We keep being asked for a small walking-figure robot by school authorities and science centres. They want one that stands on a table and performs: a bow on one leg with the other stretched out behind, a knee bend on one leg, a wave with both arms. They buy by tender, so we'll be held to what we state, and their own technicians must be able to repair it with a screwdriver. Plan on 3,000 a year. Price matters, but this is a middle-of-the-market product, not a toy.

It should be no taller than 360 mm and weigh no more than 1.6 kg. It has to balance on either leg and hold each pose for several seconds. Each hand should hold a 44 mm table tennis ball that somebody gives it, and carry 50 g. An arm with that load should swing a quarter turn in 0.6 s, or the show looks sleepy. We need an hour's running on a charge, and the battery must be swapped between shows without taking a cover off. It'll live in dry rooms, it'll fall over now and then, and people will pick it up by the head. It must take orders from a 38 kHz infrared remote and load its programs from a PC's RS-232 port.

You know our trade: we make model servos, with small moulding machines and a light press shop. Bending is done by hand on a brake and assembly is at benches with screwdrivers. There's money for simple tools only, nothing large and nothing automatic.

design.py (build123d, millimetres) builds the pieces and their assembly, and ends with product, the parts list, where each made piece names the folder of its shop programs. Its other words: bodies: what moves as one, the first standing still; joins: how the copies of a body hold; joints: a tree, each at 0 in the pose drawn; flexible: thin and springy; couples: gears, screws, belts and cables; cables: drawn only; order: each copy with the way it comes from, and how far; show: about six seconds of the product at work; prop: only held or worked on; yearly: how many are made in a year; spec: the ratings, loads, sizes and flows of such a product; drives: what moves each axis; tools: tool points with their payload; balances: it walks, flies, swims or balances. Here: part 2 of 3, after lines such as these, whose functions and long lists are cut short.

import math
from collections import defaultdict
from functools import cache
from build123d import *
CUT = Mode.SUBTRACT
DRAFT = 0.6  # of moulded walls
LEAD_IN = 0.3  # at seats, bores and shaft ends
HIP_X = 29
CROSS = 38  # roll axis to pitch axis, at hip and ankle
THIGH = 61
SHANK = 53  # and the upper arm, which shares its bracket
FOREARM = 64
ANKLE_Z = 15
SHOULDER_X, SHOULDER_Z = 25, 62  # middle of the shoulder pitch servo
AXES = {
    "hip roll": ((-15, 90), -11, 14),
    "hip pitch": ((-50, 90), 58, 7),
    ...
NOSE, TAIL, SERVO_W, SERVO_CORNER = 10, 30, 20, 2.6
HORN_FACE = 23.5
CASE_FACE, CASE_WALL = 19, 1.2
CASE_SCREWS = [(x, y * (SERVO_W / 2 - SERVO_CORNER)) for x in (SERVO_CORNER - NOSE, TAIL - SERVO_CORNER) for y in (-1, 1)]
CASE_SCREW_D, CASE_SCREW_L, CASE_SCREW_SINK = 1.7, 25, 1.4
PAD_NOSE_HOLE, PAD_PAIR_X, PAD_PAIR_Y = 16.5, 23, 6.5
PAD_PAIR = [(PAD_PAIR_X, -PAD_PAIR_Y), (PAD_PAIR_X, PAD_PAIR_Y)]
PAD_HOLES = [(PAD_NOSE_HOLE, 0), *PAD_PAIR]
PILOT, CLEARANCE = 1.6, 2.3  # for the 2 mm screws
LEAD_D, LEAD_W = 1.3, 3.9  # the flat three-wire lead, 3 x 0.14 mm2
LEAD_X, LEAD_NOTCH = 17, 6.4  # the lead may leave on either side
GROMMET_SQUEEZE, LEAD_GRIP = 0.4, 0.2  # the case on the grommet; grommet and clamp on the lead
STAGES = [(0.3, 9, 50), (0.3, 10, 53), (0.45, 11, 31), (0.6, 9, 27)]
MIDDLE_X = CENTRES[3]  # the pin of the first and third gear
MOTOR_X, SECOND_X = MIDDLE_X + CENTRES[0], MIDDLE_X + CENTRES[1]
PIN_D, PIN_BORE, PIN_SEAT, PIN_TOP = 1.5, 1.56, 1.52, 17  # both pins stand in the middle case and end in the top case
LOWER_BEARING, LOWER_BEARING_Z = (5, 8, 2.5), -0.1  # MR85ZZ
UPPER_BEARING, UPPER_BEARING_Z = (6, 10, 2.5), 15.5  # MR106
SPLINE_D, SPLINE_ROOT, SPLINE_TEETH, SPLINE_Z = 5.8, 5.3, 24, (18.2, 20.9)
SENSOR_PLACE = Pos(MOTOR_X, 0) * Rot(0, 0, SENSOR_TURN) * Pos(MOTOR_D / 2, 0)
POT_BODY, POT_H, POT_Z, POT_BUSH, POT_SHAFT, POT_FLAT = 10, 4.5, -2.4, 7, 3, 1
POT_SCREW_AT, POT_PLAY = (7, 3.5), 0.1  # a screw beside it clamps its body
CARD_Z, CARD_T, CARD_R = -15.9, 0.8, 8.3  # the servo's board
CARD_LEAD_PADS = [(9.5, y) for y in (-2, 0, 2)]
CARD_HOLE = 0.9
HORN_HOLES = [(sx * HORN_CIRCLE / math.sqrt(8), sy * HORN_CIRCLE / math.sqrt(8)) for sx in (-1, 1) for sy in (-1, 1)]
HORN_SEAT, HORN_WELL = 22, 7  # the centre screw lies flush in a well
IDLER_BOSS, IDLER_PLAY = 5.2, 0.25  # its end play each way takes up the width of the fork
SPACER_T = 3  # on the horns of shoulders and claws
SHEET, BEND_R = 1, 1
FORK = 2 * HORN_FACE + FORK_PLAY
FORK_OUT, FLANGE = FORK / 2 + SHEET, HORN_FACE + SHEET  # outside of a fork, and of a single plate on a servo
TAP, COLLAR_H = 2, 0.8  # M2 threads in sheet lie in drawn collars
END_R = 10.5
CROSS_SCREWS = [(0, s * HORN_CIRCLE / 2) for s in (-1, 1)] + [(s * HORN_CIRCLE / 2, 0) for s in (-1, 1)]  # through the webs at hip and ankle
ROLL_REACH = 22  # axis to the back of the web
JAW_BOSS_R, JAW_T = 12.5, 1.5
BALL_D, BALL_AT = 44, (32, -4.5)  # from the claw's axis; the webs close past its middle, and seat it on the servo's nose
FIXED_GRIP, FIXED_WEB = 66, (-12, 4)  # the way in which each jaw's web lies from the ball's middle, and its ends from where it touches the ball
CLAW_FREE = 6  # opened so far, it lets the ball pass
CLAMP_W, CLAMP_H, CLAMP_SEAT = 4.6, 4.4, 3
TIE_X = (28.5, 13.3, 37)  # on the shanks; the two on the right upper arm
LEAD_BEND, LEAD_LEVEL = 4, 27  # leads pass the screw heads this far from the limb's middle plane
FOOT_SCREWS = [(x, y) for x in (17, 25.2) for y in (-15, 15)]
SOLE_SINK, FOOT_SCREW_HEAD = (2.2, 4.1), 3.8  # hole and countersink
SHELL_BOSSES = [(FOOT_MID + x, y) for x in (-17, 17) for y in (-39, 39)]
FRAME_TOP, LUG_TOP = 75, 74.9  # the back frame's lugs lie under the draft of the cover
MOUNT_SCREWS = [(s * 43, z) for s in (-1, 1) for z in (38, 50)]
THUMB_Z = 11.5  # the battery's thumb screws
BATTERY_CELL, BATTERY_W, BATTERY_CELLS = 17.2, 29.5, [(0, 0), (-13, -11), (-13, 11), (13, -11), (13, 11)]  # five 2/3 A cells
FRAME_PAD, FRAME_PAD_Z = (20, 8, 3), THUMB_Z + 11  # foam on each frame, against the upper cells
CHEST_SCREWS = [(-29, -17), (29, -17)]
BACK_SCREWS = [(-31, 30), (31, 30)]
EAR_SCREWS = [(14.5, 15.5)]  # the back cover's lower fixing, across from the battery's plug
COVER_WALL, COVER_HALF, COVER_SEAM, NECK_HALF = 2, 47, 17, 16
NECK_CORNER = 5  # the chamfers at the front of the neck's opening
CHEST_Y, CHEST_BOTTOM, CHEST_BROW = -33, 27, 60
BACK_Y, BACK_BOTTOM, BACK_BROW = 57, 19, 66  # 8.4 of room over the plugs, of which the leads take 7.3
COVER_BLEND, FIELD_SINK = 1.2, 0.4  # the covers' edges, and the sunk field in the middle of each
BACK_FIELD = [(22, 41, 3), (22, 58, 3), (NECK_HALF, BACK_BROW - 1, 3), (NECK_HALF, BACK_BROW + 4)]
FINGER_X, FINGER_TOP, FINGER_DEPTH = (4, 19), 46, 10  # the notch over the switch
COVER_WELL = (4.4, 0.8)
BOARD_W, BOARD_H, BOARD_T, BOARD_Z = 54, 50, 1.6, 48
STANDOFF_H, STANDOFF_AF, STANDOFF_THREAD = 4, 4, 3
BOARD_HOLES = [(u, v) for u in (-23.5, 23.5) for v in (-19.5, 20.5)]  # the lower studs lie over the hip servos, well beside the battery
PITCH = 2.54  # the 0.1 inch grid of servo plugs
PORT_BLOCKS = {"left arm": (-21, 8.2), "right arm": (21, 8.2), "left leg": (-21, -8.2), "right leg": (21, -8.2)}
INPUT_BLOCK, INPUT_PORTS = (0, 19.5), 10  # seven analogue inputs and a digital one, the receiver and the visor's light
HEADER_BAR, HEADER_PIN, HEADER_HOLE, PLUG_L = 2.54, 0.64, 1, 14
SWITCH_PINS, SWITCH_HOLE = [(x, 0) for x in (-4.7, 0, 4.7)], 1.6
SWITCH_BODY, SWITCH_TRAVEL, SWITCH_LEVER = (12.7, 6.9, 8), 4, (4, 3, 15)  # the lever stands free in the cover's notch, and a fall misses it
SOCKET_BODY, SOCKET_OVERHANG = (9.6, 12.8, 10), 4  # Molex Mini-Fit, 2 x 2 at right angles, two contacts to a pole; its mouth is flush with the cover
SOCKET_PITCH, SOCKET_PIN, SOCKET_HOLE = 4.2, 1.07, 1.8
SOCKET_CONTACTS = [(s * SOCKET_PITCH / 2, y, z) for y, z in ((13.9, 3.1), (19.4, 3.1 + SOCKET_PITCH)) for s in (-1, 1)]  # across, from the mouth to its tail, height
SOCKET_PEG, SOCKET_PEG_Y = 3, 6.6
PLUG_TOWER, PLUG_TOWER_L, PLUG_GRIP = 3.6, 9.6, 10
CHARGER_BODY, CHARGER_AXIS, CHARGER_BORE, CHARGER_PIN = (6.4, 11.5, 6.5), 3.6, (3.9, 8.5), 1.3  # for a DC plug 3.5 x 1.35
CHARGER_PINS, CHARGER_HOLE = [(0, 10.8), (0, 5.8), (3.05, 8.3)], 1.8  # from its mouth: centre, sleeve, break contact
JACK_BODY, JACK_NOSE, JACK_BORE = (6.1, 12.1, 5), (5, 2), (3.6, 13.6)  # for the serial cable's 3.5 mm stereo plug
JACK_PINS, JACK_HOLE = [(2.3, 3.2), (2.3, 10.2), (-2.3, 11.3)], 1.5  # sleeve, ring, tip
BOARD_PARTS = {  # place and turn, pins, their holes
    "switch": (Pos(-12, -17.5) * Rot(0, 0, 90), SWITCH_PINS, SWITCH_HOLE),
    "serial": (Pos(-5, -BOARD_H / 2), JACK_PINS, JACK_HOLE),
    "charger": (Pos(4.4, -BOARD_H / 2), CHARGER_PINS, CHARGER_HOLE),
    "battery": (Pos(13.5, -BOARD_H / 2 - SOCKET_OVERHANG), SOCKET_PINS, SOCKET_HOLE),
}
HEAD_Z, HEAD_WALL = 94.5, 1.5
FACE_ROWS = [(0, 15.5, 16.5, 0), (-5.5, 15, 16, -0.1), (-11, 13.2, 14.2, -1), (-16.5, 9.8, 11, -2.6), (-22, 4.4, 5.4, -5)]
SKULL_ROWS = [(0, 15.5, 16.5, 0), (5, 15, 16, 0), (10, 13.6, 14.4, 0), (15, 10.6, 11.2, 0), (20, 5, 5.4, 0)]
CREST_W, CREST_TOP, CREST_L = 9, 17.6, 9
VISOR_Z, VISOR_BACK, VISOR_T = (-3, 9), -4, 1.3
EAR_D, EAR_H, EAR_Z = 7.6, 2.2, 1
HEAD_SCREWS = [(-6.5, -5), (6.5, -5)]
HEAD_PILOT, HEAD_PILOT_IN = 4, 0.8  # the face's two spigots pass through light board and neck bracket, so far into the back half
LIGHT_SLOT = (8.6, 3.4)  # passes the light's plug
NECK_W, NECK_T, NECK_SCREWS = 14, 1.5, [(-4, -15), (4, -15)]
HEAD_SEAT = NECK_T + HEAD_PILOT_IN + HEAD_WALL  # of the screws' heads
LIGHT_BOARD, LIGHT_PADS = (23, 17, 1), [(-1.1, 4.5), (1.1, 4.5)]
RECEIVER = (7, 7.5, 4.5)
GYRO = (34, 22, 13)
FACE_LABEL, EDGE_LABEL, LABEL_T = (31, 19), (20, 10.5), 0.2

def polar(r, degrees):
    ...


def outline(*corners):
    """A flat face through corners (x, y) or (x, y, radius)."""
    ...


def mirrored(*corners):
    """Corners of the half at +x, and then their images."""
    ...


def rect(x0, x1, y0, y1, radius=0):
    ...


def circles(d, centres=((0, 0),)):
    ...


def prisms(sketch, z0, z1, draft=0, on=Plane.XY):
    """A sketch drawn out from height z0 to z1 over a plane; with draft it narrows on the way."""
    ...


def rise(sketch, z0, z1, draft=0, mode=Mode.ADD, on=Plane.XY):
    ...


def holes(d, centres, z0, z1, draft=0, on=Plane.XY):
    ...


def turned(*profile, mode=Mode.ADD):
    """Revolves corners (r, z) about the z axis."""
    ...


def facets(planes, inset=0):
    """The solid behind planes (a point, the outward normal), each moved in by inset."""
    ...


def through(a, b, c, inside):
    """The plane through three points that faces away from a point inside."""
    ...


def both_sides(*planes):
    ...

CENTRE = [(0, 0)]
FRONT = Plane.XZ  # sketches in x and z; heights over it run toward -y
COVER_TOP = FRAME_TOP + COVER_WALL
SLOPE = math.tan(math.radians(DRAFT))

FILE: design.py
def chest_planes():
    inside, y = (0, -26, 50), -FLANGE
    return [
        ((0, y, COVER_TOP), (0, -SLOPE, 1)),
        ((0, CHEST_Y, 0), (0, -1, 0)),
        through((0, y - 3.5, COVER_TOP), (1, y - 3.5, COVER_TOP), (0, CHEST_Y, CHEST_BROW), inside),
        through((0, y, CHEST_BOTTOM), (1, y, CHEST_BOTTOM), (0, CHEST_Y, CHEST_BOTTOM + 4), inside),
        *both_sides(
            through((COVER_HALF, y, COVER_TOP), (39, y, 50), (36, CHEST_Y, 50), inside),
            through((39, y, 50), (26, y, CHEST_BOTTOM), (36, CHEST_Y, 51), inside),
            through((15, CHEST_Y, CHEST_BROW), (12, CHEST_Y, 32), (42, CHEST_Y + 3, CHEST_BROW), inside),
        ),
    ]


def back_planes():
    inside, y = (0, 35, 50), FLANGE
    return [
        ((0, y, COVER_TOP), (0, SLOPE, 1)),
        ((0, BACK_Y, 0), (0, 1, 0)),
        through((0, BACK_Y - 8, COVER_TOP), (1, BACK_Y - 8, COVER_TOP), (0, BACK_Y, BACK_BROW), inside),
        through((0, y, BACK_BOTTOM), (1, y, BACK_BOTTOM), (0, BACK_Y, BACK_BOTTOM + 3), inside),
        *both_sides(
            through((COVER_HALF, y, COVER_TOP), (33, y, BACK_BOTTOM), (COVER_HALF - 2, BACK_Y, COVER_TOP), inside),
            through((40, BACK_Y, 72), (28, BACK_Y, 22), (COVER_HALF - 2, BACK_Y - 7, 72), inside),
        ),
    ]


def shoulder_wing(side, s, inner=NECK_HALF):
    """The top wall of the chest (-1) or back (1) cover runs on over each shoulder to the seam."""
    edge = s * (COVER_HALF - 0.6)
    section = outline((s * inner, FRAME_TOP), (edge, FRAME_TOP), (edge, COVER_TOP, COVER_BLEND), (s * inner, COVER_TOP))
    return prisms(section, -side * FLANGE, -COVER_SEAM - side * 0.15, DRAFT, FRONT)[0]


def cover_screw_hole(x, y):
    hole, well = prisms(circles(CLEARANCE, [(x, y)]), COVER_TOP, FRAME_TOP - 0.5) + prisms(circles(COVER_WELL[0], [(x, y)]), COVER_TOP + 10, COVER_TOP - COVER_WELL[1])
    return hole + well


def cover_shell(planes, side):
    add(facets(planes + [((0, side * FLANGE, 0), (0, -side, 0))]))


def chest_cuts():
    return prisms(rect(NECK_CORNER - NECK_HALF, NECK_HALF - NECK_CORNER, FRAME_TOP - 3, COVER_TOP + 5), FLANGE, FLANGE + 1.5, 3, FRONT)


@cache
def make_chest_cover():
    with BuildPart() as cover:
        cover_shell(chest_planes(), -1)
        fillet(cover.edges().filter_by(lambda e: e.center().Y < -FLANGE - 0.1), COVER_BLEND)
        field = outline(*mirrored((9, CHEST_BOTTOM + 8, 2), (NECK_HALF - NECK_CORNER + 1, COVER_TOP - 2, 2)))
        add(prisms(field, FLANGE + 1, 1 - CHEST_Y, on=FRONT)[0] - facets(chest_planes(), FIELD_SINK), mode=CUT)
        add(facets(chest_planes(), COVER_WALL), mode=CUT)
        add(chest_cuts(), mode=CUT)
        opening = outline(*mirrored((NECK_HALF - NECK_CORNER, -FLANGE), (NECK_HALF, NECK_CORNER - FLANGE), (NECK_HALF + 0.5, COVER_SEAM)))
        add([shoulder_wing(-1, s, NECK_HALF - NECK_CORNER) for s in (-1, 1)])
        rise(opening, FRAME_TOP - 1, COVER_TOP + 1, mode=CUT)
        add([cover_screw_hole(*at) for at in CHEST_SCREWS], mode=CUT)
    return cover.part


def back_notches():
    """In the rim, for the neck, for the plugs of charger, serial cable and battery, and for the leads of arms and legs."""
    notch = lambda x0, x1, z0, z1, depth: prisms(rect(x0, x1, z0, z1, 1.5), -FLANGE, -FLANGE - depth, 3, FRONT)
    return [
        *notch(-NECK_HALF, NECK_HALF, 70, 82, 15),
        *notch(-10.3, 10.3, 14, 26, 15),
        *notch(-21, -6.5, 13, 27, 20),
        *(cut for s in (-1, 1) for cut in notch(s * 36, s * 52, 55, 67, 11) + notch(s * 18, s * 42, 14, 31, 14)),
    ]


@cache
def make_back_cover():
    with BuildPart() as cover:
        cover_shell(back_planes(), 1)
        fillet(cover.edges().filter_by(lambda e: e.center().Y > FLANGE + 0.1), COVER_BLEND)
        rise(outline(*mirrored(*BACK_FIELD)), -BACK_Y, FIELD_SINK - BACK_Y, 10, CUT, FRONT)
        add(facets(back_planes(), COVER_WALL), mode=CUT)
        add(back_notches(), mode=CUT)
        rise(rect(*FINGER_X, BACK_BOTTOM - 5, FINGER_TOP, 2), -BACK_Y, FINGER_DEPTH - BACK_Y, 3, CUT, FRONT)
        add([shoulder_wing(1, s) for s in (-1, 1)])
        for x, z in EAR_SCREWS:
            rise(outline((x - 3.2, BACK_BOTTOM + 1), (x - 3.2, z - 3.2, 3.2), (x + 3.2, z - 3.2, 3.2), (x + 3.2, BACK_BOTTOM + 1)), -FLANGE, -FLANGE - 1.5, on=FRONT)
        holes(CLEARANCE, EAR_SCREWS, -FLANGE, -FLANGE - 1.5, on=FRONT)
        add([cover_screw_hole(*at) for at in BACK_SCREWS], mode=CUT)
    return cover.part


# ---------------------------------------------------------------- head
def head_form(rows, inset=0, past=0):
    """One half of the head, from the seam; with an inset it is the room inside, and runs past the seam."""
    way, sections = math.copysign(1, rows[1][0]), []
    for k, (y, a, b, z) in enumerate(rows):
        before, after = rows[max(k - 1, 0)], rows[min(k + 1, len(rows) - 1)]
        last = k == len(rows) - 1
        wall = inset * (0.55 if last else math.hypot(1, (before[1] - after[1]) / (before[0] - after[0])))
        y = y - way * (inset * last + past * (k == 0))
        sections.append(Wire.make_ellipse(a - wall, b - wall, Plane((0, y, z), x_dir=(1, 0, 0), z_dir=(0, -1, 0))))
    return Solid.make_loft(sections)


def crest(way):
    ends = [rect(-CREST_W / 2 + narrow, CREST_W / 2 - narrow, low, top) for narrow, low, top in ((0, 15.1, CREST_TOP), (0.8, 13.6, CREST_TOP - 1))]
    return Solid.make_loft([(FRONT.offset(-way * y) * end).outer_wire() for y, end in zip((0, CREST_L), ends)], ruled=True)


def ears(way, inset=0):
    """The halves of the two round ears that lie on one side of the seam; with an inset, the room inside them."""
    r, tip = EAR_D / 2 - inset, FACE_ROWS[0][1] + EAR_H - inset
    section = Pos(0, 0, EAR_Z) * (FRONT * outline(*mirrored((tip, 0), (tip - 0.04 * r, r, 0.3 * r))))
    return Solid.revolve(section, -180 * way, Axis((0, 0, EAR_Z), (1, 0, 0)))


def head_bosses(rows, d, y0, y1):
    return [boss & head_form(rows, HEAD_WALL / 2) for boss in prisms(circles(d, HEAD_SCREWS), -y0, -y1, 1, FRONT)]


def visor_band(z0, z1, half, y0):
    return prisms(rect(-half, half, z0, z1, 1), -y0, 26, 2, FRONT)[0]


def face_window():
    return prisms(rect(-10.3, 10.3, VISOR_Z[0] + 2.1, VISOR_Z[1] - 1.7, 2), 26, 6, 3, FRONT)[0]


@cache
def make_head_front():
    shoulder, tip = LIGHT_BOARD[2], -NECK_T - HEAD_PILOT_IN + 0.2
    with BuildPart() as head:
        add([head_form(FACE_ROWS), crest(-1), ears(-1)])
        add([head_form(FACE_ROWS, HEAD_WALL, 0.5), ears(-1, HEAD_WALL)], mode=CUT)
        add(head_bosses(FACE_ROWS, 5.6, -22, -shoulder))
        rise(circles(HEAD_PILOT - 0.1, HEAD_SCREWS), shoulder, tip + LEAD_IN, on=FRONT)
        rise(circles(HEAD_PILOT - 0.1, HEAD_SCREWS), tip + LEAD_IN, tip, 45, on=FRONT)
        holes(PILOT + 0.08, HEAD_SCREWS, tip, tip + 9, DRAFT, FRONT)
        add(face_window(), mode=CUT)
    return head.part


def skull_cuts():
    """Wells for the screws, and the slot for the light's lead."""
    (w, h), z = LIGHT_SLOT, LIGHT_PADS[0][1]
    slot = rect(-w / 2 - 0.1, w / 2 + 0.1, z - h / 2 - 0.1, z + h / 2 + 0.1, 0.8)
    return [*prisms(circles(4.9, HEAD_SCREWS), -21, -HEAD_SEAT, 1, FRONT), *prisms(slot, -21, -15, 3.5, FRONT)]


def neck_notch():
    return prisms(rect(-NECK_W / 2 - 0.3, NECK_W / 2 + 0.3, -18, -12), 0, -NECK_T - 0.2, 3, FRONT)


@cache
def make_head_back():
    with BuildPart() as head:
        add([head_form(SKULL_ROWS), crest(1), ears(1)])
        add([head_form(SKULL_ROWS, HEAD_WALL, 0.5), ears(1, HEAD_WALL)], mode=CUT)
        add(head_bosses(SKULL_ROWS, 7.6, 20, NECK_T))
        add(skull_cuts(), mode=CUT)
        holes(HEAD_PILOT, HEAD_SCREWS, -NECK_T, -NECK_T - HEAD_PILOT_IN, on=FRONT)
        holes(CLEARANCE, HEAD_SCREWS, -NECK_T, -HEAD_SEAT, on=FRONT)
        add(neck_notch(), mode=CUT)
    return head.part


@cache
def make_visor():
    with BuildPart() as visor:
        add(head_form(FACE_ROWS, -VISOR_T))
        add(visor_band(*VISOR_Z, 22, VISOR_BACK), mode=Mode.INTERSECT)
        add(head_form(FACE_ROWS, -0.05), mode=CUT)
    return visor.part


@cache
def make_neck_bracket():
    """In the head's frame: a foot on the front frame, and an upright between the halves of the head."""
    foot, half, t = FRAME_TOP - HEAD_Z, NECK_W / 2, NECK_T
    with BuildPart() as neck:
        rise(outline(*mirrored((half, foot + 2 * t), (half, -11, 2), (10.5, -8, 2), (10.5, -1, 2))), 0, -t, on=FRONT)
        rise(outline((-t, foot), (t, foot, 2 * t), (t, foot + 2 * t), (0, foot + 2 * t), (0, foot + t, t), (-t, foot + t)), -half, half, on=Plane.YZ)
        rise(outline(*mirrored((half, -t), (half, -19, 3))), foot, foot + t)
        holes(HEAD_PILOT + 0.1, HEAD_SCREWS, 0, -t, on=FRONT)
        holes(TAP, NECK_SCREWS, foot, foot + t)
    return neck.part


@cache
def make_light_board():
    w, h, t = LIGHT_BOARD
    with BuildPart() as board:
        rise(rect(-w / 2, w / 2, -h / 2 - 1.5, h / 2 - 1.5, 4), 0, t)
        holes(HEAD_PILOT, HEAD_SCREWS, 0, t)
        holes(CARD_HOLE, LIGHT_PADS, 0, t)
    return board.part


# ---------------------------------------------------------------- controller and bought pieces
def header_pins(ports):
    """Three pins to a port, along x: signal, supply, ground."""
    return [((pin - 1) * PITCH, (port - (ports - 1) / 2) * PITCH) for port in range(ports) for pin in range(3)]


def block_place(name):
    """A header on the board. The signal pins face its middle."""
    if name == "inputs":
        return Pos(*INPUT_BLOCK) * Rot(0, 0, 90)
    return Pos(*PORT_BLOCKS[name]) * Rot(0, 0, 180 * (PORT_BLOCKS[name][0] < 0))


def block_pins(name):
    return [tuple((block_place(name) * Pos(*p)).position)[:2] for p in header_pins(INPUT_PORTS if name == "inputs" else 6)]


def part_pins(name):
    place, pins, _ = BOARD_PARTS[name]
    return [tuple((place * Pos(*p)).position)[:2] for p in pins]


def socket_peg():
    return tuple((BOARD_PARTS["battery"][0] * Pos(0, SOCKET_PEG_Y)).position)[:2]


@cache
def make_controller():
    with BuildPart() as board:
        rise(rect(-BOARD_W / 2, BOARD_W / 2, -BOARD_H / 2, BOARD_H / 2, 2), 0, BOARD_T)
        holes(2.2, BOARD_HOLES, 0, BOARD_T)
        holes(SOCKET_PEG, [socket_peg()], 0, BOARD_T)
        holes(HEADER_HOLE, [p for name in (*PORT_BLOCKS, "inputs") for p in block_pins(name)], 0, BOARD_T)
        for name, (_, _, d) in BOARD_PARTS.items():
            holes(d, part_pins(name), 0, BOARD_T)
    return board.part


def square_pins(centres, side, z0, z1, mode=Mode.ADD, on=Plane.XY):
    with BuildSketch() as pins:
        with Locations(*centres):
            Rectangle(side, side)
    rise(pins.sketch, z0, z1, mode=mode, on=on)


@cache
def make_header(ports):
    with BuildPart() as header:
        rise(rect(-1.5 * PITCH, 1.5 * PITCH, -ports * PITCH / 2, ports * PITCH / 2), 0, HEADER_BAR)
        square_pins(header_pins(ports), HEADER_PIN, -3, HEADER_BAR + 6)
    return header.part


@cache
def make_lead_plug():
    with BuildPart() as plug:
        rise(outline((-3.8, -1.22), (3.8, -1.22), (3.8, 0.7), (3.3, 1.22), (-3.3, 1.22), (-3.8, 0.7)), 0, PLUG_L)
        square_pins(header_pins(1), HEADER_PIN - 0.02, 0, 6.5, CUT)
    return plug.part


def towers(side):
    """The four towers of the battery's plug; two have cut corners, which key it."""
    half = side / 2
    plain, keyed = mirrored((half, -half), (half, half)), mirrored((half - 0.9, -half), (half, 0.9 - half), (half, half))
    return Sketch([Pos(x, z) * outline(*corners) for (x, _, z), corners in zip(SOCKET_CONTACTS, (plain, keyed, keyed, plain))])


@cache
def make_battery_socket():
    """Its mouth lies at y = 0, and faces -y."""
    (wide, long, high), half = SOCKET_BODY, SOCKET_PIN / 2
    with BuildPart() as socket:
        rise(rect(-wide / 2, wide / 2, 0, long), 0, high)
        rise(towers(PLUG_TOWER + 0.2), 0, -PLUG_TOWER_L - 0.4, mode=CUT, on=FRONT)
        rise(outline((0.5, high), (3.9, high), (3.9, high + 1.4)), -1.7, 1.7, on=Plane.YZ)  # the ramp for the plug's latch
        rise(circles(SOCKET_PEG - 0.2, [(0, SOCKET_PEG_Y)]), 0, -3.5)
        for x, y, z in SOCKET_CONTACTS:
            rise(outline((2, z - half), (y - half, z - half), (y - half, -3.5), (y + half, -3.5), (y + half, z + half, 1), (2, z + half)), x - half, x + half, on=Plane.YZ)
    return socket.part


@cache
def make_battery_plug():
    wide, _, high = SOCKET_BODY
    with BuildPart() as plug:
        rise(rect(-wide / 2, wide / 2, high - wide, high, 0.4), 0, PLUG_GRIP, on=FRONT)
        rise(towers(PLUG_TOWER), 0, -PLUG_TOWER_L, on=FRONT)
        rise(rect(-2, 2, -3.5, -2), high, high + 1.6)
        rise(rect(-2, 2, 1 - PLUG_GRIP, 6), high + 1.6, high + 2.8)
        square_pins([(x, z) for x, _, z in SOCKET_CONTACTS], SOCKET_PIN - 0.02, -PLUG_TOWER_L, -1.5, CUT, FRONT)
    return plug.part


@cache
def make_charging_socket():
    """Its mouth lies at y = 0, and faces -y."""
    (wide, long, high), (bore, deep), axis = CHARGER_BODY, CHARGER_BORE, [(0, CHARGER_AXIS)]
    with BuildPart() as socket:
        rise(rect(-wide / 2, wide / 2, 0, 2.5), 0, high)
        rise(outline(*mirrored((wide / 2, 0), (wide / 2, high - 0.2, 2.6))), 0, -long, on=FRONT)
        holes(bore, axis, 0, -deep, on=FRONT)
        rise(circles(CHARGER_PIN, axis), -1, -deep, on=FRONT)
        for (x, y), (a, b) in zip(CHARGER_PINS, ((0.8, 0.15), (0.8, 0.15), (0.15, 0.8))):
            rise(rect(x - a, x + a, y - b, y + b), 0, -3)
    return socket.part


@cache
def make_serial_socket():
    """Its nose stands out from y = 0, toward -y."""
    (wide, long, high), (nose_d, nose_l), (bore, deep) = JACK_BODY, JACK_NOSE, JACK_BORE
    with BuildPart() as socket:
        rise(rect(-wide / 2, wide / 2, 0, long), 0, high)
        rise(circles(nose_d - 0.1, [(0, high / 2)]), 0, nose_l, on=FRONT)
        holes(bore, [(0, high / 2)], nose_l, nose_l - deep, on=FRONT)
        for x, y in JACK_PINS:
            rise(rect(x - 0.15, x + 0.15, y - 0.6, y + 0.6), 0, -2.5)
    return socket.part


@cache
def make_switch_body():
    (length, width, high), slot = SWITCH_BODY, ((SWITCH_LEVER[0] + SWITCH_TRAVEL) / 2, SWITCH_LEVER[1] / 2 + 0.05)
    with BuildPart() as body:
        rise(rect(-length / 2, length / 2, -width / 2, width / 2), 0, high)
        rise(rect(-slot[0], slot[0], -slot[1], slot[1]), high, high - 1, mode=CUT)
        for x, _ in SWITCH_PINS:
            rise(rect(x - 0.6, x + 0.6, -0.2, 0.2), 0, -3.2)
    return body.part


@cache
def make_switch_lever():
    (length, width, reach), top = SWITCH_LEVER, SWITCH_BODY[2]
    with BuildPart() as lever:
        rise(rect((SWITCH_TRAVEL - length) / 2, (SWITCH_TRAVEL + length) / 2, -width / 2, width / 2), top - 0.95, top + reach)  # switched on
    return lever.part


@cache
def make_module(size, edge):
    """A cased module, standing on z = 0."""
    with BuildPart() as module:
        rise(rect(-size[0] / 2, size[0] / 2, -size[1] / 2, size[1] / 2), 0, size[2])
        fillet(module.edges(), edge)
    return module.part


@cache
def make_label(length, width):
    with BuildPart() as label:
        rise(rect(-length / 2, length / 2, -width / 2, width / 2, 0.8), 0, LABEL_T)
    return label.part


@cache
def make_ball():
    with BuildPart() as ball:
        Sphere(BALL_D / 2)
    return ball.part


def cross_recess(top, head):
    for turn in (0, 90):
        rise(outline((-0.28 * head, top), (-0.08 * head, top - 0.24 * head), (0.08 * head, top - 0.24 * head), (0.28 * head, top)), -0.06 * head, 0.06 * head, mode=CUT, on=FRONT.rotated((0, 0, turn)))


@cache
def make_pan_screw(d, length, tapping=True):
    head, high = (1.9 * d, 0.83 * d) if tapping else (2 * d, 0.8 * d)
    tip = [(0.1 * d, -length), (d / 2, 0.8 * d - length)] if tapping else [(0.38 * d, -length), (d / 2, 0.12 * d - length)]
    with BuildPart() as screw:
        turned((0, -length), *tip, (d / 2, 0), (head / 2, 0), (head / 2, high / 2), (0.32 * head, high), (0, high))
        cross_recess(high, head)
    return screw.part


@cache
def make_washer_screw(d, length, head, high):
    with BuildPart() as screw:
        turned((0, -length), (0.3 * d, -length), (d / 2, 0.8 - length), (d / 2, 0), (head / 2, 0), (head / 2, 0.5), (0.8 * d, 0.5), (0.65 * d, high), (0, high))
        cross_recess(high, 1.6 * d)
    return screw.part


@cache
def make_sole_screw():
    with BuildPart() as screw:
        turned((0, -6), (0.1, -6), (1, -3.6), (1, -1), (2, 0), (0, 0))
        cross_recess(0, 4)
    return screw.part


@cache
def make_foot_screw():
    with BuildPart() as screw:
        turned((0, -4), (0.76, -4), (1, -3.76), (1, 1 - FOOT_SCREW_HEAD / 2), (FOOT_SCREW_HEAD / 2, 0), (0, 0))
        cross_recess(0, FOOT_SCREW_HEAD)
    return screw.part


@cache
def make_clinch_nut():
    with BuildPart() as nut:
        turned((1.5, -0.9), (2.1, -0.9), (2.1, 0), (3.15, 0), (3.15, 1.5), (1.5, 1.5))
    return nut.part


@cache
def make_thumb_screw():
    with BuildPart() as screw:
        rise(outline(*(polar(5.6 if k % 2 else 6, k * 180 / 34) for k in range(68))), 0, 2.5)
        turned((0, -6), (1.2, -6), (1.5, -5.7), (1.5, 0), (0, 0))
    return screw.part


@cache
def make_standoff():
    with BuildPart() as standoff:
        rise(outline(*(polar(STANDOFF_AF / math.sqrt(3), a) for a in range(0, 360, 60))), 0, STANDOFF_H)
        holes(TAP, CENTRE, STANDOFF_H, STANDOFF_H - STANDOFF_THREAD)
        turned((0, -STANDOFF_THREAD), (0.76, -STANDOFF_THREAD), (TAP / 2, 0.24 - STANDOFF_THREAD), (TAP / 2, 0), (0, 0))
    return standoff.part


# ---------------------------------------------------------------- the pose
SIDES = {"right": -1, "left": 1}
X, Y, Z = Vector(1, 0, 0), Vector(0, 1, 0), Vector(0, 0, 1)


def chain(s):
    """Each axis of one side: the links that it joins, its place on the first, and its direction."""
    return {
        "hip roll": ("trunk", "hip", (s * HIP_X, 0, 0), Y * -s),
        "hip pitch": ("hip", "thigh", (0, 0, -CROSS), -X),
        "knee": ("thigh", "shank", (0, 0, -THIGH), X),
        "ankle pitch": ("shank", "ankle", (0, 0, -SHANK), -X),
        "ankle roll": ("ankle", "foot", (0, 0, -CROSS), Y * -s),
        "shoulder pitch": ("trunk", "shoulder", (s * SHOULDER_X, 0, SHOULDER_Z), -X),
        "shoulder roll": ("shoulder", "upper arm", (s * (HORN_FACE + SPACER_T + ROLL_REACH), 0, 0), Y * -s),
        "elbow": ("upper arm", "forearm", (0, 0, -SHANK), Y * -s),
        "claw": ("forearm", "jaw", (0, 0, -FOREARM), Y * s),
    }


def link(side, name):
    return name if name == "trunk" else f"{side} {name}"


def angle(side, axis):
    return AXES[axis][1 if side == "right" else 2]


def travel(side, axis):
    return [limit - angle(side, axis) for limit in AXES[axis][0]]


def link_frames():
    frames = {"trunk": Location()}
    for side, s in SIDES.items():
        for axis, (on, moves, at, about) in chain(s).items():
            frames[link(side, moves)] = frames[link(side, on)] * Pos(at) * Location((0, 0, 0), tuple(about), angle(side, axis))
    to_floor = Pos(0, 0, ANKLE_Z) * frames["right foot"].inverse()
    return {name: to_floor * place for name, place in frames.items()}


FRAMES = link_frames()
TRUNK = FRAMES["trunk"]
FLIP = Rot(180, 0, 0)


def frame(x, z, at=(0, 0, 0)):
    return Plane(at, x_dir=x, z_dir=z).location


def point(place, *at):
    return [round(v, 4) for v in (place * Pos(*at)).position] if at else [round(v, 4) for v in place.position]


def way(place, direction):
    return [round(v, 6) for v in (place * Pos(direction)).position - place.position]


# ---------------------------------------------------------------- building it up
places, bodies = defaultdict(list), defaultdict(list, trunk=[])
joins, joints, couples, drives, tools, cables = [], [], [], [], [], []
servos = {}


def put(piece, body, place):
    places[piece].append(place)
    bodies[body].append(f"{piece}-{len(places[piece])}")
    return bodies[body][-1]


def step(copies, place, direction, distance):
    return {"put": [copies] if isinstance(copies, str) else copies, "from": way(place, direction), "travel": distance}


def first(copy):
    return {"put": [copy]}


def group(name, steps):
    return {"group": name, "steps": steps}


def screws(piece, body, place, centres, z, distance=12):
    """Screws whose heads bear at height z of a frame, driven toward its -z."""
    return step([put(piece, body, place * Pos(x, y, z)) for x, y in centres], place, Z, distance)

class Servo:
    """One joint. The case is fast to one link with its tail along `tail`, and the horns to the other, whose bracket reaches along `reach`; the lead leaves toward `lead`."""

    def __init__(self, side, axis, case_on, tail, out, reach, lead, idler=True):
        on, moves, at, about = chain(SIDES[side])[axis]
        self.name, servos[side, axis] = f"{side} {axis}", self
        centre = {link(side, on): FRAMES[link(side, on)] * Pos(at), link(side, moves): FRAMES[link(side, moves)]}
        self.body = link(side, case_on)
        self.horn_body = link(side, moves if case_on == on else on)
        self.case, self.horn = centre[self.body] * frame(tail, out), centre[self.horn_body] * frame(reach, out)
        joints.append({"name": self.name, "type": "hinge", "on": link(side, on), "moves": link(side, moves), "at": point(self.case), "axis": way(FRAMES[link(side, moves)], about), "range": travel(side, axis)})
        self.lead_side = round(out.cross(tail).dot(lead))
        self.sense = round(about.dot(out)) * (1 if case_on == on else -1)

        # The horn is set on the spline so that the middle of the joint's range is the servo's centre.
        horn_x = way(self.case.inverse() * self.horn, X)
        horn_angle, tooth = math.degrees(math.atan2(horn_x[1], horn_x[0])), 360 / SPLINE_TEETH
        self.turn = horn_angle - tooth * round((horn_angle + self.sense * sum(travel(side, axis)) / 2) / tooth)
        self.steps = self.build(idler)

    def gear_turns(self):
        """The angle at which each pinion, from the last stage back, stands in mesh with its wheel."""
        turns = [self.turn]
        for (_, pinion_teeth, wheel_teeth), toward in zip(STAGES[::-1], (0, 0, 180, 0)):
            turns.append(toward + 180 + (180 - (turns[-1] - toward) * wheel_teeth) / pinion_teeth)
        return turns[1:]

    def build(self, with_idler):
        case, name = self.case, self.name
        output = case * Rot(0, 0, self.turn)
        fixed = lambda piece, x=0, z=0: put(piece, self.body, case * Pos(x, 0, z))
        driven = lambda piece, z=0: put(piece, self.horn_body, output * Pos(0, 0, z))
        train, drive, ratio = [driven("Output gear")], name, self.sense
        rotors = ((MIDDLE_X, "Third gear"), (SECOND_X, "Second gear"), (MIDDLE_X, "First pinion", "First gear"), (MOTOR_X, "Motor pinion"))
        for (x, *pieces), turn, (_, pinion_teeth, wheel_teeth) in zip(rotors, self.gear_turns(), STAGES[::-1]):
            rotor = f"{name} {pieces[-1].lower()}"
            gear = [put(piece, rotor, case * Pos(x, 0, 0) * Rot(0, 0, turn)) for piece in pieces]
            joints.append({"name": rotor, "type": "hinge", "on": self.body, "moves": rotor, "at": point(case, x, 0, 0), "axis": way(case, Z)})
            couples.append({"follows": rotor, "drive": drive, "ratio": -ratio * wheel_teeth / pinion_teeth, "between": [gear[0], train[-1]]})
            train += gear
            drive, ratio = rotor, 1
        out_gear, third, second, first_pinion, first_gear, motor_pinion = train
        middle, top, lid, card = fixed("Servo middle case"), fixed("Servo top case"), fixed("Servo bottom case"), fixed("Servo board", z=CARD_Z)
        can, shaft = fixed("Motor", MOTOR_X), put("Motor shaft", drive, case * Pos(MOTOR_X, 0, 0))
        sensor = put("Thermistor", self.body, case * SENSOR_PLACE)
        pot, wiper = fixed("Potentiometer"), driven("Potentiometer shaft")
        lower = [fixed("Lower bearing outer ring", z=LOWER_BEARING_Z), driven("Lower bearing inner ring", LOWER_BEARING_Z)]
        upper = [fixed("Upper bearing outer ring", z=UPPER_BEARING_Z), driven("Upper bearing inner ring", UPPER_BEARING_Z)]
        pins = [fixed("Gear pin", MIDDLE_X, PIN_TOP), fixed("Short gear pin", SECOND_X, PIN_TOP)]
        grommets = [put(piece, self.body, case * Pos(LEAD_X, 0, 0) * Rot(0, 0, 90 - 90 * s * self.lead_side)) for piece, s in (("Lead grommet", 1), ("Blind grommet", -1))]
        joins.extend([[first_gear, first_pinion, "overmould"], [motor_pinion, shaft, "press"], [can, middle, "glue"], [wiper, out_gear, "press"], [card, can, "solder"], [card, pot, "solder"]])
        joins.extend([[sensor, can, "glue"], [card, sensor, "solder"]])  # the glue conducts heat
        drives.append({"joint": name, "by": [can, shaft], "rated": 0.25, "peak": 0.73, "speed": 300})
        steps = [
            first(middle),
            group(f"{name} motor", [{"put": [can, shaft]}, step(motor_pinion, case, Z, 6)]),
            step(f"@{name} motor", case, -Z, 22),
            step(sensor, case, -Z, 12),
            step([pot, wiper], case, -Z, 22),
            screws("Potentiometer screw", self.body, case * FLIP, [(POT_SCREW_AT[0], -POT_SCREW_AT[1])], POT_H - POT_Z, 18),
            step(lower, case, Z, 8),
            step(pins, case, Z, 8),
            group(f"{name} first gear", [first(first_pinion), step(first_gear, case, -Z, 4)]),  # the wheel is moulded on
            *(step(gear, case, Z, 20) for gear in (f"@{name} first gear", second, out_gear, third)),
            step(upper, case, Z, 10),
            step(top, case, Z, 22),
            step(card, case, -Z, 6),
            step(grommets, case, -Z, 6),
            step(lid, case, -Z, 6),
            screws("Case screw", self.body, case * FLIP, CASE_SCREWS, CASE_FACE - CASE_SCREW_SINK, 32),
            step(put("Horn", self.horn_body, self.horn), case, Z, 8),
            screws("Horn screw", self.horn_body, self.horn, CENTRE, HORN_SEAT),
        ]
        if with_idler:
            steps += [step(put("Idler horn", self.horn_body, self.horn * FLIP), case, -Z, 8), screws("Idler screw", self.body, case * FLIP, CENTRE, HORN_SEAT + IDLER_PLAY)]
        return [group(f"{name} servo", steps)]

    def fitted(self, place, direction, clamp=False, distance=40):
        """The steps that slide the servo into its fork and screw its two pads to it; the two screws of a clamp come later."""
        return [*self.steps, step(f"@{self.name} servo", place, direction, distance), self.pad_screws(1, FORK_OUT), self.pad_screws(-1, FORK_OUT, PAD_HOLES[:1] if clamp else PAD_HOLES)]

    def clamp(self, deep):
        """Laid over the leads once the limb is together, with its deep lane on the side of this servo's lead (1) or the other (-1)."""
        under = self.case * FLIP
        bridge = put("Lead clamp", self.body, under * Pos(PAD_PAIR_X, 0, FORK_OUT) * Rot(0, 0, 90 + 90 * deep * self.lead_side))
        return [step(bridge, under, Z, 8), screws("Long screw", self.body, under, PAD_PAIR, FORK_OUT + CLAMP_SEAT)]

    def pad_screws(self, face, z=FLANGE, centres=PAD_HOLES, piece="Bracket screw"):
        return screws(piece, self.body, self.case if face > 0 else self.case * FLIP, centres, z)

    def horn_screws(self, piece="Bracket screw", z=FORK_OUT):
        return [screws(piece, self.horn_body, place, HORN_HOLES, z) for place in (self.horn, self.horn * FLIP)]

    def spacer(self, place, piece="Horn spacer"):
        return step(put(piece, self.horn_body, place * Pos(0, 0, HORN_FACE)), place, Z, 8)


def cross(roll, pitch):
    """The pitch bracket is set on the roll bracket by its pegs, and screwed into that one's collars."""
    web = roll.horn * frame(Z, X, (ROLL_REACH, 0, 0))
    return [step(put("Pitch bracket", roll.horn_body, pitch.horn), web, Z, 10), screws("Frame screw", roll.horn_body, web, CROSS_SCREWS, SHEET, 8)]


def leg(side):
    s = SIDES[side]
    foot, ankle, shank, thigh, hip = (link(side, name) for name in ("foot", "ankle", "shank", "thigh", "hip"))
    inward = X * -s
    hip_roll = Servo(side, "hip roll", "trunk", Z, -Y, -Z, -inward)
    hip_pitch = Servo(side, "hip pitch", "thigh", -Z, inward, Z, Y)
    knee = Servo(side, "knee", "thigh", Z, inward, -Z, Y)
    ankle_pitch = Servo(side, "ankle pitch", "shank", Z, inward, -Z, Y)
    ankle_roll = Servo(side, "ankle roll", "foot", X * s, -Y, Z, Z)
    floor = FRAMES[foot] * frame(X * s, Z, (0, 0, -ANKLE_Z))
    shin, ham = FRAMES[shank] * frame(Z, X, (0, 0, -SHANK)), FRAMES[thigh] * frame(-Z, -X)  # both webs face forward
    shank_bracket = put("Limb bracket", shank, shin)
    tie = put("Wire tie", shank, shin * Pos(TIE_X[0], 0, 0))
    joins.append([tie, shank_bracket, "tie"])
    return group(f"{side} leg", [
        first(put("Sole", foot, floor)),
        step(put("Foot bracket", foot, floor * frame(X, -Y, (0, 0, ANKLE_Z))), floor, Z, 10),
        screws("Foot screw", foot, floor * FLIP, FOOT_SCREWS, (FOOT_SCREW_HEAD - SOLE_SINK[1]) / 2),
        *ankle_roll.fitted(floor, Z),
        step(put("Roll bracket", ankle, ankle_roll.horn), ankle_roll.horn, X, 30),
        *ankle_roll.horn_screws(),
        step(put("Foot shell", foot, floor), floor, Z, 45),
        screws("Sole screw", foot, floor * FLIP, SHELL_BOSSES, 0),
        *cross(ankle_roll, ankle_pitch),
        group(f"{side} shank", [first(shank_bracket), *ankle_pitch.fitted(shin, -Y, True)]),
        step(f"@{side} shank", ankle_pitch.horn, -X, 30),
        *ankle_pitch.horn_screws(),
        group(f"{side} thigh", [first(put("Thigh bracket", thigh, ham)), *knee.fitted(ham, -Y, True), *hip_pitch.fitted(ham, -Y, True)]),
        step(f"@{side} thigh", knee.horn, -X, 30),
        *knee.horn_screws(),
        group(f"{side} hip", [first(put("Roll bracket", hip, hip_roll.horn)), *cross(hip_roll, hip_pitch)]),
        step(f"@{side} hip", hip_pitch.horn, X, 30),
        *hip_pitch.horn_screws(),
        *ankle_pitch.clamp(1),
        *knee.clamp(-1),
        *hip_pitch.clamp(-1),
        {"put": [tie], "in_place": "tied"},
    ])


def arm(side):
    s = SIDES[side]
    upper, fore, jaw = (link(side, name) for name in ("upper arm", "forearm", "jaw"))
    Servo(side, "shoulder pitch", "trunk", -Z, X * s, Y, Y, idler=False)
    roll = Servo(side, "shoulder roll", "upper arm", -Z, Y, X * -s, X * s)
    elbow = Servo(side, "elbow", "forearm", -Z, Y, Z, X * s)
    claw = Servo(side, "claw", "forearm", Z, Y, -Z, X * -s)
    biceps, wrist = FRAMES[upper] * frame(-Z, Y * s), FRAMES[fore] * frame(-Z, Y * -s)  # the upper arm's web faces inward, the fixed jaw outward
    bracket, thumb = put("Limb bracket", upper, biceps), FRAMES[jaw] * frame(-Z, Y * -s)
    ties = [put("Wire tie", upper, biceps * Pos(x, 0, 0)) for x in TIE_X[1:] if side == "right"]
    joins.extend([tie, bracket, "tie"] for tie in ties)
    fixed_jaw = put("Forearm bracket", fore, wrist)
    ball_at = wrist * Pos(FOREARM + BALL_AT[0], BALL_AT[1])
    tools.append({"on": fixed_jaw, "at": point(wrist * Pos(FOREARM + BALL_AT[0], BALL_AT[1]) * Pos(*polar(BALL_D / 2, FIXED_GRIP))), "payload_kg": 0.05})
    joints.append({"name": f"{side} ball", "type": "slide", "on": fore, "moves": f"{side} ball", "at": point(ball_at), "axis": way(wrist * Rot(0, 0, FIXED_GRIP - 90), X), "range": [0, 50], "loose": True, "after": {claw.name: CLAW_FREE}})  # the jaws grip it, and close further only without it
    return group(f"{side} arm", [
        first(fixed_jaw),
        *claw.fitted(wrist, -Y),
        *elbow.fitted(wrist, -Y, True),
        claw.spacer(claw.horn),
        claw.spacer(claw.horn * FLIP),
        step(put("Ball", f"{side} ball", ball_at), wrist * Rot(0, 0, FIXED_GRIP - 90), X, 50),  # the user gives it to the opened claw later
        step(put("Moving jaw", jaw, thumb), thumb, -Y, 40),
        *claw.horn_screws("Long screw", FORK / 2 + SPACER_T + JAW_T),
        group(f"{side} upper arm", [first(bracket), *roll.fitted(biceps, -Y, True)]),
        step(f"@{side} upper arm", elbow.horn, X, 30),
        *elbow.horn_screws(),
        *elbow.clamp(1),
        *roll.clamp(-1),
        *({"put": [tie], "in_place": "tied"} for tie in ties),
    ])


def shoulder(side):
    servo = servos[side, "shoulder pitch"]
    mount = put("Shoulder mount", "trunk", servo.case * frame(Z, Y, (0, 0, HORN_FACE)))
    return [group(f"{side} shoulder", [first(mount), *servo.steps, step(f"@{servo.name} servo", servo.case, -Z, 20), servo.pad_screws(1, piece="Low screw")]), step(f"@{side} shoulder", TRUNK, -Y, 55)]


def hang_limbs(side):
    hip, pitch, roll = (servos[side, axis] for axis in ("hip roll", "shoulder pitch", "shoulder roll"))
    return [
        LEGS[side],
        step(f"@{side} leg", hip.horn, X, 35),
        *hip.horn_screws(),
        pitch.spacer(pitch.horn, "Shoulder spacer"),
        step(put("Roll bracket", roll.horn_body, roll.horn), pitch.horn, Z, 10),
        screws("Long screw", pitch.horn_body, pitch.horn, HORN_HOLES, FLANGE + SPACER_T),
        ARMS[side],
        step(f"@{side} arm", roll.horn, -X, 35),
        *roll.horn_screws(),
    ]


AHEAD, BEHIND = TRUNK * frame(X, -Y), TRUNK * frame(-X, Y)  # x and z of the trunk, with heights toward its front or back
HEAD = TRUNK * Pos(0, 0, HEAD_Z)
BOARD = BEHIND * Pos(0, BOARD_Z, FLANGE + STANDOFF_H)
BATTERY_SOCKET = BOARD * Pos(0, 0, BOARD_T) * BOARD_PARTS["battery"][0]
PORTS = {  # the header of each lead, and its port, counted from the bottom or from the robot's left
    **{f"{side} {axis}": (f"{side} leg", port) for side in SIDES for axis, port in (("ankle pitch", 1), ("ankle roll", 2), ("hip roll", 3), ("knee", 4), ("hip pitch", 5))},
    **{f"{side} {axis}": (f"{side} arm", port) for side in SIDES for axis, port in (("shoulder pitch", 0), ("shoulder roll", 3), ("elbow", 4), ("claw", 5))},
    "pitch gyro": ("inputs", 0),
    "roll gyro": ("inputs", 1),
    "receiver": ("inputs", 8),
    "light": ("inputs", 9),
}


def plug_place(lead):
    block, port = PORTS[lead]
    along = (port - ((INPUT_PORTS if block == "inputs" else 6) - 1) / 2) * PITCH
    return BOARD * block_place(block) * Pos(0, along if block.startswith("right") else -along, BOARD_T + HEADER_BAR)


def frame_with_nut(piece, outside):
    plate, nut = put(piece, "trunk", TRUNK), put("Clinch nut", "trunk", outside * Pos(0, THUMB_Z, HORN_FACE) * FLIP)
    pad = put("Frame pad", "trunk", outside * Pos(0, FRAME_PAD_Z, HORN_FACE) * FLIP)
    joins.extend([[nut, plate, "press"], [pad, plate, "glue"]])  # the pad is self-adhesive
    return [first(plate), step(nut, outside, -Z, 6), step(pad, outside, -Z, 6)]


def head():
    """Stacked face down on the face's spigots, and then screwed to the front frame from below."""
    front, visor, back = (put(piece, "trunk", HEAD) for piece in ("Head front", "Visor", "Head back"))
    receiver = put("Infrared receiver", "trunk", RECEIVER_PLACE)
    joins.extend([[visor, front, "glue"], [receiver, back, "glue"]])  # the receiver is taped on
    return [
        group("head", [
            first(front),
            step(visor, TRUNK, -Y, 25),
            step(put("Light board", "trunk", HEAD * frame(X, -Y)), TRUNK, Y, 10),
            step(put("Neck bracket", "trunk", HEAD), TRUNK, Y, 25),
            step(back, TRUNK, Y, 10),
            screws("Long screw", "trunk", HEAD * frame(-X, Y), HEAD_SCREWS, HEAD_SEAT, 30),
            step(receiver, TRUNK, Z, 10),
        ]),
        step("@head", TRUNK, Z, 10),
        screws("Frame screw", "trunk", TRUNK * frame(-X, -Z), NECK_SCREWS, SHEET - FRAME_TOP),
    ]


RECEIVER_PLACE = HEAD * Pos(0, 0, CREST_TOP) * Rot(-math.degrees(math.atan(1 / CREST_L)), 0, 0) * Pos(0, 0.6 + RECEIVER[1] / 2, 0)
SHOULDER_TOP = TRUNK * Pos(0, -FLANGE, COVER_TOP) * Rot(-DRAFT, 0, 0)
# A gyro senses turning about its length.
ROLL_GYRO = SHOULDER_TOP * Pos(37, 4 + GYRO[0] / 2, GYRO[1] / 2) * frame(Y, X)  # on its edge, fore and aft
PITCH_GYRO = SHOULDER_TOP * Pos(44, 37, GYRO[1])  # flat on top of the other, across the trunk


def controller():
    board, top = put("Controller", "trunk", BOARD), BOARD * Pos(0, 0, BOARD_T)
    headers = {name: put("Input header" if name == "inputs" else "Servo header", "trunk", top * block_place(name)) for name in (*PORT_BLOCKS, "inputs")}
    part = lambda piece, name, body="trunk": put(piece, body, top * BOARD_PARTS[name][0])
    sockets = [part("Battery socket", "battery"), part("Charging socket", "charger"), part("Serial socket", "serial")]
    switch, lever = part("Switch body", "switch"), part("Switch lever", "switch", "switch")
    plugs = {lead: put("Lead plug", "trunk", plug_place(lead)) for lead in PORTS}
    joins.extend([copy, board, "solder"] for copy in (*headers.values(), *sockets, switch))
    joins.extend([plugs[lead], headers[block], "press"] for lead, (block, _) in PORTS.items())  # spring contacts hold the plugs, which pull off by hand
    slide = top * BOARD_PARTS["switch"][0]
    joints.append({"name": "power", "type": "slide", "on": "trunk", "moves": "switch", "at": point(slide, 0, 0, SWITCH_BODY[2]), "axis": way(slide, X), "range": [-SWITCH_TRAVEL, 0], "holds_by": [lever, switch]})
    return [
        screws("Standoff", "trunk", BOARD, BOARD_HOLES, -STANDOFF_H),
        group("controller", [first(board), *(step(copy, BOARD, Z, 8) for copy in (*headers.values(), *sockets)), step([switch, lever], BOARD, Z, 8)]),
        step("@controller", BOARD, Z, 20),
        screws("Frame screw", "trunk", BOARD, BOARD_HOLES, BOARD_T, 20),
        *(step(copy, BOARD, Z, 15) for copy in plugs.values()),
    ]


def chest_cover():
    chest = put("Chest cover", "trunk", TRUNK)
    gyros = [put("Gyro", "trunk", place) for place in (ROLL_GYRO, PITCH_GYRO)]
    labels = [put("Gyro edge label", "trunk", ROLL_GYRO * Pos(-GYRO[0] / 2 + 1.5 + EDGE_LABEL[0] / 2, GYRO[1] / 2, GYRO[2] / 2) * frame(X, Y)), put("Gyro face label", "trunk", PITCH_GYRO * Pos(0, 0, GYRO[2]))]
    joins.extend([[gyros[0], chest, "glue"], [gyros[1], gyros[0], "glue"], *([label, gyro, "glue"] for label, gyro in zip(labels, gyros))])  # the gyros are taped on
    return [
        step(chest, TRUNK, -Y, 50),
        screws("Frame screw", "trunk", TRUNK, CHEST_SCREWS, COVER_TOP - COVER_WELL[1]),
        *(step(part, TRUNK, Z, 20) for part in (gyros[0], labels[0], gyros[1], labels[1])),
    ]


def back_cover():
    return [
        step(put("Back cover", "trunk", TRUNK), TRUNK, Y, 35),
        screws("Frame screw", "trunk", TRUNK, BACK_SCREWS, COVER_TOP - COVER_WELL[1]),
        screws("Frame screw", "trunk", BEHIND, [(-x, z) for x, z in EAR_SCREWS], FLANGE + 1.5),
    ]


def battery():
    pack = put("Battery", "trunk", TRUNK * Pos(0, 0, THUMB_Z))
    pads = {s: put("Battery pad", "trunk", TRUNK * frame(Y, X * s, (s * BATTERY_W / 2, 0, THUMB_Z))) for s in (-1, 1)}
    joins.extend([pad, pack, "glue"] for pad in pads.values())  # self-adhesive
    return [
        group("battery", [first(pack), *(step(pad, TRUNK, X * s, 8) for s, pad in pads.items())]),
        step("@battery", TRUNK, -Z, 50),
        step(put("Battery retainer", "trunk", TRUNK * frame(-Z, Y, (0, 0, THUMB_Z))), TRUNK, -Z, 30),
        *(screws("Thumb screw", "trunk", outside, [(0, THUMB_Z)], FORK_OUT + SHEET) for outside in (AHEAD, BEHIND)),
    ]


def battery_plug():
    """It goes in from below, outside the closed cover: the pack is changed by this plug and the two thumb screws."""
    plug = put("Battery plug", "trunk", BATTERY_SOCKET)
    joins.append([plug, "Battery socket-1", "press"])  # spring contacts and a thumb latch hold it
    return step(plug, TRUNK, -Z, 12)


LEGS, ARMS = ({side: limb(side) for side in SIDES} for limb in (leg, arm))
HIPS = [servos[side, "hip roll"] for side in SIDES]
order = [
    *frame_with_nut("Back frame", BEHIND),
    *(s for hip in HIPS for s in (*hip.steps, step(f"@{hip.name} servo", TRUNK, -Y, 20), hip.pad_screws(-1))),
    *(s for side in SIDES for s in shoulder(side)),
    screws("Frame screw", "trunk", BEHIND, MOUNT_SCREWS, FLANGE),
    group("front frame", [*frame_with_nut("Front frame", AHEAD), *head()]),
    step("@front frame", TRUNK, -Y, 50),
    *(hip.pad_screws(1) for hip in HIPS),
    screws("Frame screw", "trunk", AHEAD, MOUNT_SCREWS, FLANGE),
    *battery(),  # it also goes in later, and is changed, with the legs spread
    *(s for side in SIDES for s in hang_limbs(side)),
    *chest_cover(),
    *controller(),
    *back_cover(),
    battery_plug(),
]


# ---------------------------------------------------------------- leads
LANE, LAYER = LEAD_W / 2 + 0.1, LEAD_D + 0.05  # flat leads run in two lanes, and lie one on another
WIRE_D = 1.4  # of the battery's wires
CREST_Y = FLANGE + STANDOFF_H + BOARD_T + HEADER_BAR + PLUG_L + LEAD_BEND + 0.05  # where a lead that bends flat turns over above its plug
EDGE_BEND = LEAD_BEND + LEAD_D  # of a lead that bends on edge, with its cores parted
ARCH_Y, RISER_X = CREST_Y + LEAD_D, PORT_BLOCKS["right arm"][0] + 2 * EDGE_BEND + 0.2  # such leads rise beside the board and arch over to their plugs, side by side


def on(body, *corners, place=None):
    return [(body, ((place or FRAMES[body]) * Pos(*corner)).position) for corner in corners]


def held(body, at, heading):
    """A point that the lead passes in a given direction; between two of these it hangs free."""
    return [(body, (FRAMES[body] * Pos(*at)).position, Vector(way(FRAMES[body], Vector(heading).normalized())))]


def lay(corners, finish="black rubber", d=LEAD_D, cores=3, on_edge=0):
    """A lead along straight runs between corners, each on its link, with every corner bent round; so many of the last bends are on edge."""
    run = lambda a, b: (b[1] - a[1]).normalized()
    entry = lambda body, at, direction: [body, [round(v, 3) for v in at], [round(v, 4) for v in direction]]
    points = [entry(*corners[0], run(*corners[:2]))]
    for k, (before, corner, after) in enumerate(zip(corners, corners[1:], corners[2:]), 2):
        come, go = run(before, corner), run(corner, after)
        radius = EDGE_BEND if k >= len(corners) - on_edge else max(LEAD_BEND, 3 * d + 0.1)
        back = radius * math.tan(math.radians(come.get_angle(go)) / 2)
        if len(corner) == 3:
            points.append(entry(*corner))
        elif back > 0.5:
            points += [entry(corner[0], corner[1] - come * back, come), entry(corner[0], corner[1] + go * back, go)]
        else:
            points.append(entry(*corner, (come + go).normalized()))
    points.append(entry(*corners[-1], run(*corners[-2:])))
    cables.append({"d": d, "cores": cores, "finish": finish, "through": [p for k, p in enumerate(points) if not k or math.dist(p[1], points[k - 1][1]) > 0.3]})


def high(level):
    return LEAD_LEVEL + level * LAYER


def clamped(level):
    return FORK_OUT + (LEAD_D - LEAD_GRIP) / 2 + level * LEAD_D


def over_pads(servo, lane, toward, *stations):
    """Along the bracket through stations (x, height) of a servo, toward its tail (1) or its axis (-1); lane 1 is on the side of its own lead."""
    heading = Vector(way(servo.case, X * toward))
    return [(servo.body, (servo.case * Pos(x, lane * servo.lead_side * LANE, -z)).position, heading) for x, z in stations]


def through_clamp(level):
    """The stations of a lead that comes over the single pad screw and dips under the clamp."""
    return (PAD_NOSE_HOLE - 0.5, high(level)), (PAD_PAIR_X, clamped(level))


def over_axis(side, axis, out, level, heading=Z):
    """Leads cross a joint on its axis, one above the other, so that turning asks no length of them."""
    inner, outer, at, _ = chain(SIDES[side])[axis]
    between = Vector(way(FRAMES[link(side, inner)], heading)) + Vector(way(FRAMES[link(side, outer)], Z))
    return [(link(side, outer), (FRAMES[link(side, outer)] * Pos(out * high(level))).position, between.normalized())]


def out_of(servo, height=None):
    """From the servo's board out through its grommet; with a height, round the bracket's edge into the nearer lane."""
    s, z, clear = servo.lead_side, CASE_WALL - CASE_FACE + LEAD_D / 2, SERVO_W / 2 + LEAD_BEND + 0.6
    corners = [(CARD_LEAD_PADS[1][0], 0, z), (LEAD_X, 0, z), (LEAD_X, s * clear, z)]
    if height:
        corners += [(LEAD_X, s * clear, -height), (LEAD_X, s * LANE, -height)]
    return on(servo.body, *corners, place=servo.case)


def plug_top(lead):
    return point(TRUNK.inverse() * plug_place(lead), 0, 0, PLUG_L)


def arch(lead, from_y):
    """Out from the back frame beside the board, and over into the lead's plug."""
    x, y, z = plug_top(lead)
    riser = math.copysign(RISER_X, x)
    return on("trunk", (riser, from_y, z), (riser, ARCH_Y, z), (x, ARCH_Y, z), (x, y, z))


def up_the_gutter(lead, s, level):
    """Three leads of a leg lie one on another between the board's edge and the cover's side."""
    return on("trunk", (s * (HIP_X + 0.5), high(level), 27)) + arch(lead, high(level))


def over_the_board(lead, layer):
    """The other two come over the board's lower edge, and bend flat into the lowest plugs, one outside the other."""
    (x, y, z), out = plug_top(lead), layer * LAYER
    return on("trunk", (x, 33.5 + out, 17), (x, 33.5 + out, 27.5 - out), (x, CREST_Y + out, 27.5 - out), (x, CREST_Y + out, z), (x, y, z))


def leg_leads(side):
    s, face = SIDES[side], SIDES[side] * LEAD_LEVEL
    foot, ankle, hip = (link(side, name) for name in ("foot", "ankle", "hip"))
    roll, pitch, knee, top = (servos[side, axis] for axis in ("ankle roll", "ankle pitch", "knee", "hip pitch"))
    in_clamp = lambda level: (PAD_PAIR_X, clamped(level))

    def to_hip(level):
        shank = over_pads(pitch, 1, 1, in_clamp(level), (PAD_PAIR_X + 7.5, high(level)), (SHANK - 16, high(level)))
        return shank + over_axis(side, "knee", X * s, level) + over_pads(knee, -1, 1, *through_clamp(level)) + over_pads(top, -1, -1, *through_clamp(level)[::-1])

    # The ankle roll's lead hangs in a free loop over its own joint.
    loop = on(foot, (s * LEAD_X, 17, 15.5)) + held(foot, (s * (LEAD_X + 2.7), 21.3, 15.5), (s * 0.6, 1, 0)) + held(ankle, (face + s * 8, 0, 0), (-s, -0.6, 0.6))
    runs = {
        "hip pitch": out_of(top, high(0)) + over_pads(top, 1, -1, (11, high(0))),
        "knee": out_of(knee, clamped(0)) + over_pads(knee, 1, 1, in_clamp(0)) + over_pads(top, 1, -1, in_clamp(0), (13.5, high(1))),
        "ankle pitch": out_of(pitch, clamped(0)) + to_hip(0),
        "ankle roll": out_of(roll)[:2] + loop + over_pads(pitch, 1, 1, through_clamp(0)[0]) + to_hip(1),
    }
    for level, (axis, corners) in enumerate(runs.items()):
        lead, back = f"{side} {axis}", high(level)
        corners += over_axis(side, "hip pitch", X * s, level)
        corners += on(hip, (s * (back + 1), 0, 14 - CROSS), (face, back, -16), (0, back, -13)) + over_axis(side, "hip roll", Y, level)
        if level < 2:
            lay(corners + up_the_gutter(lead, s, level), on_edge=2)
        else:
            lay(corners + over_the_board(lead, level - 2))
    corners = out_of(servos[side, "hip roll"]) + on("trunk", (s * (HIP_X + 14.6), high(2), LEAD_X), (s * (HIP_X + 4), high(2), LEAD_X + 2))
    lay(corners + up_the_gutter(f"{side} hip roll", s, 2), on_edge=2)


def arm_leads(side):
    s, blade = SIDES[side], link(side, "shoulder")
    claw, elbow, roll = (servos[side, axis] for axis in ("claw", "elbow", "shoulder roll"))

    def to_shoulder(level):
        (_, nose), clamp = through_clamp(level)
        return over_axis(side, "elbow", -Y, level) + over_pads(roll, -1, -1, (SHANK - 14, nose), (PAD_PAIR_X + 7.5, nose), clamp, through_clamp(level)[0], (12, nose))

    runs = {
        "shoulder roll": out_of(roll, high(0)) + over_pads(roll, 1, -1, (11, high(0))),
        "elbow": out_of(elbow, high(0)) + over_pads(elbow, 1, -1, (11, high(0))) + to_shoulder(0),
        "claw": out_of(claw, clamped(0) + LEAD_GRIP) + over_pads(claw, 1, 1, (PAD_PAIR_X, clamped(0) + LEAD_GRIP)) + over_pads(elbow, -1, -1, *through_clamp(0)[::-1]) + to_shoulder(1),
    }
    for level, (axis, corners) in enumerate(runs.items()):
        lead = f"{side} {axis}"
        corners += over_axis(side, "shoulder roll", -Y, level, X * -s)

        # Across the edge of the shoulder's bracket to its back, and in a free loop to the back cover
        x, z, front = s * (HORN_FACE + SPACER_T + 4), plug_top(lead)[2], -high(level)
        corners += on(blade, (x, front, 0), (x, front, END_R + 2 + level * LAYER)) + held(blade, (x, FLANGE, END_R + 2 + level * LAYER), Y)
        up, out = math.copysign(1, angle(side, "shoulder pitch")), x + s * SHOULDER_X
        loop = 44 + 4 * up
        corners += held("trunk", (out, loop, z - up * 5.5), Z * up) + on("trunk", (out, loop, z), (out - s * 9, 32, z))
        lay(corners + arch(lead, 32), on_edge=3)
    lay(out_of(servos[side, "shoulder pitch"]) + arch(f"{side} shoulder pitch", 15.5), on_edge=2)


def down_the_neck(lead, s, level, core=0):
    """Past the end of the input header, round under it, and over into the plug; a single core (-1 or 1) goes to the lower or the upper pin."""
    (x, y, z), lane, shift = plug_top(lead), s * 15, core * LEAD_D / 2
    run, turn = 34.8 + level * 2.2 - shift, z - 2 * EDGE_BEND - 3 - (1 - level) * LEAD_W - shift
    pin = z + core * PITCH
    return on("trunk", (s * 7, run, COVER_TOP + 9), (lane, run, z + 3.5), (lane, run, z - 8), (x, run, turn), (x, ARCH_Y + shift, turn), (x, ARCH_Y + shift, pin), (x, y, pin))
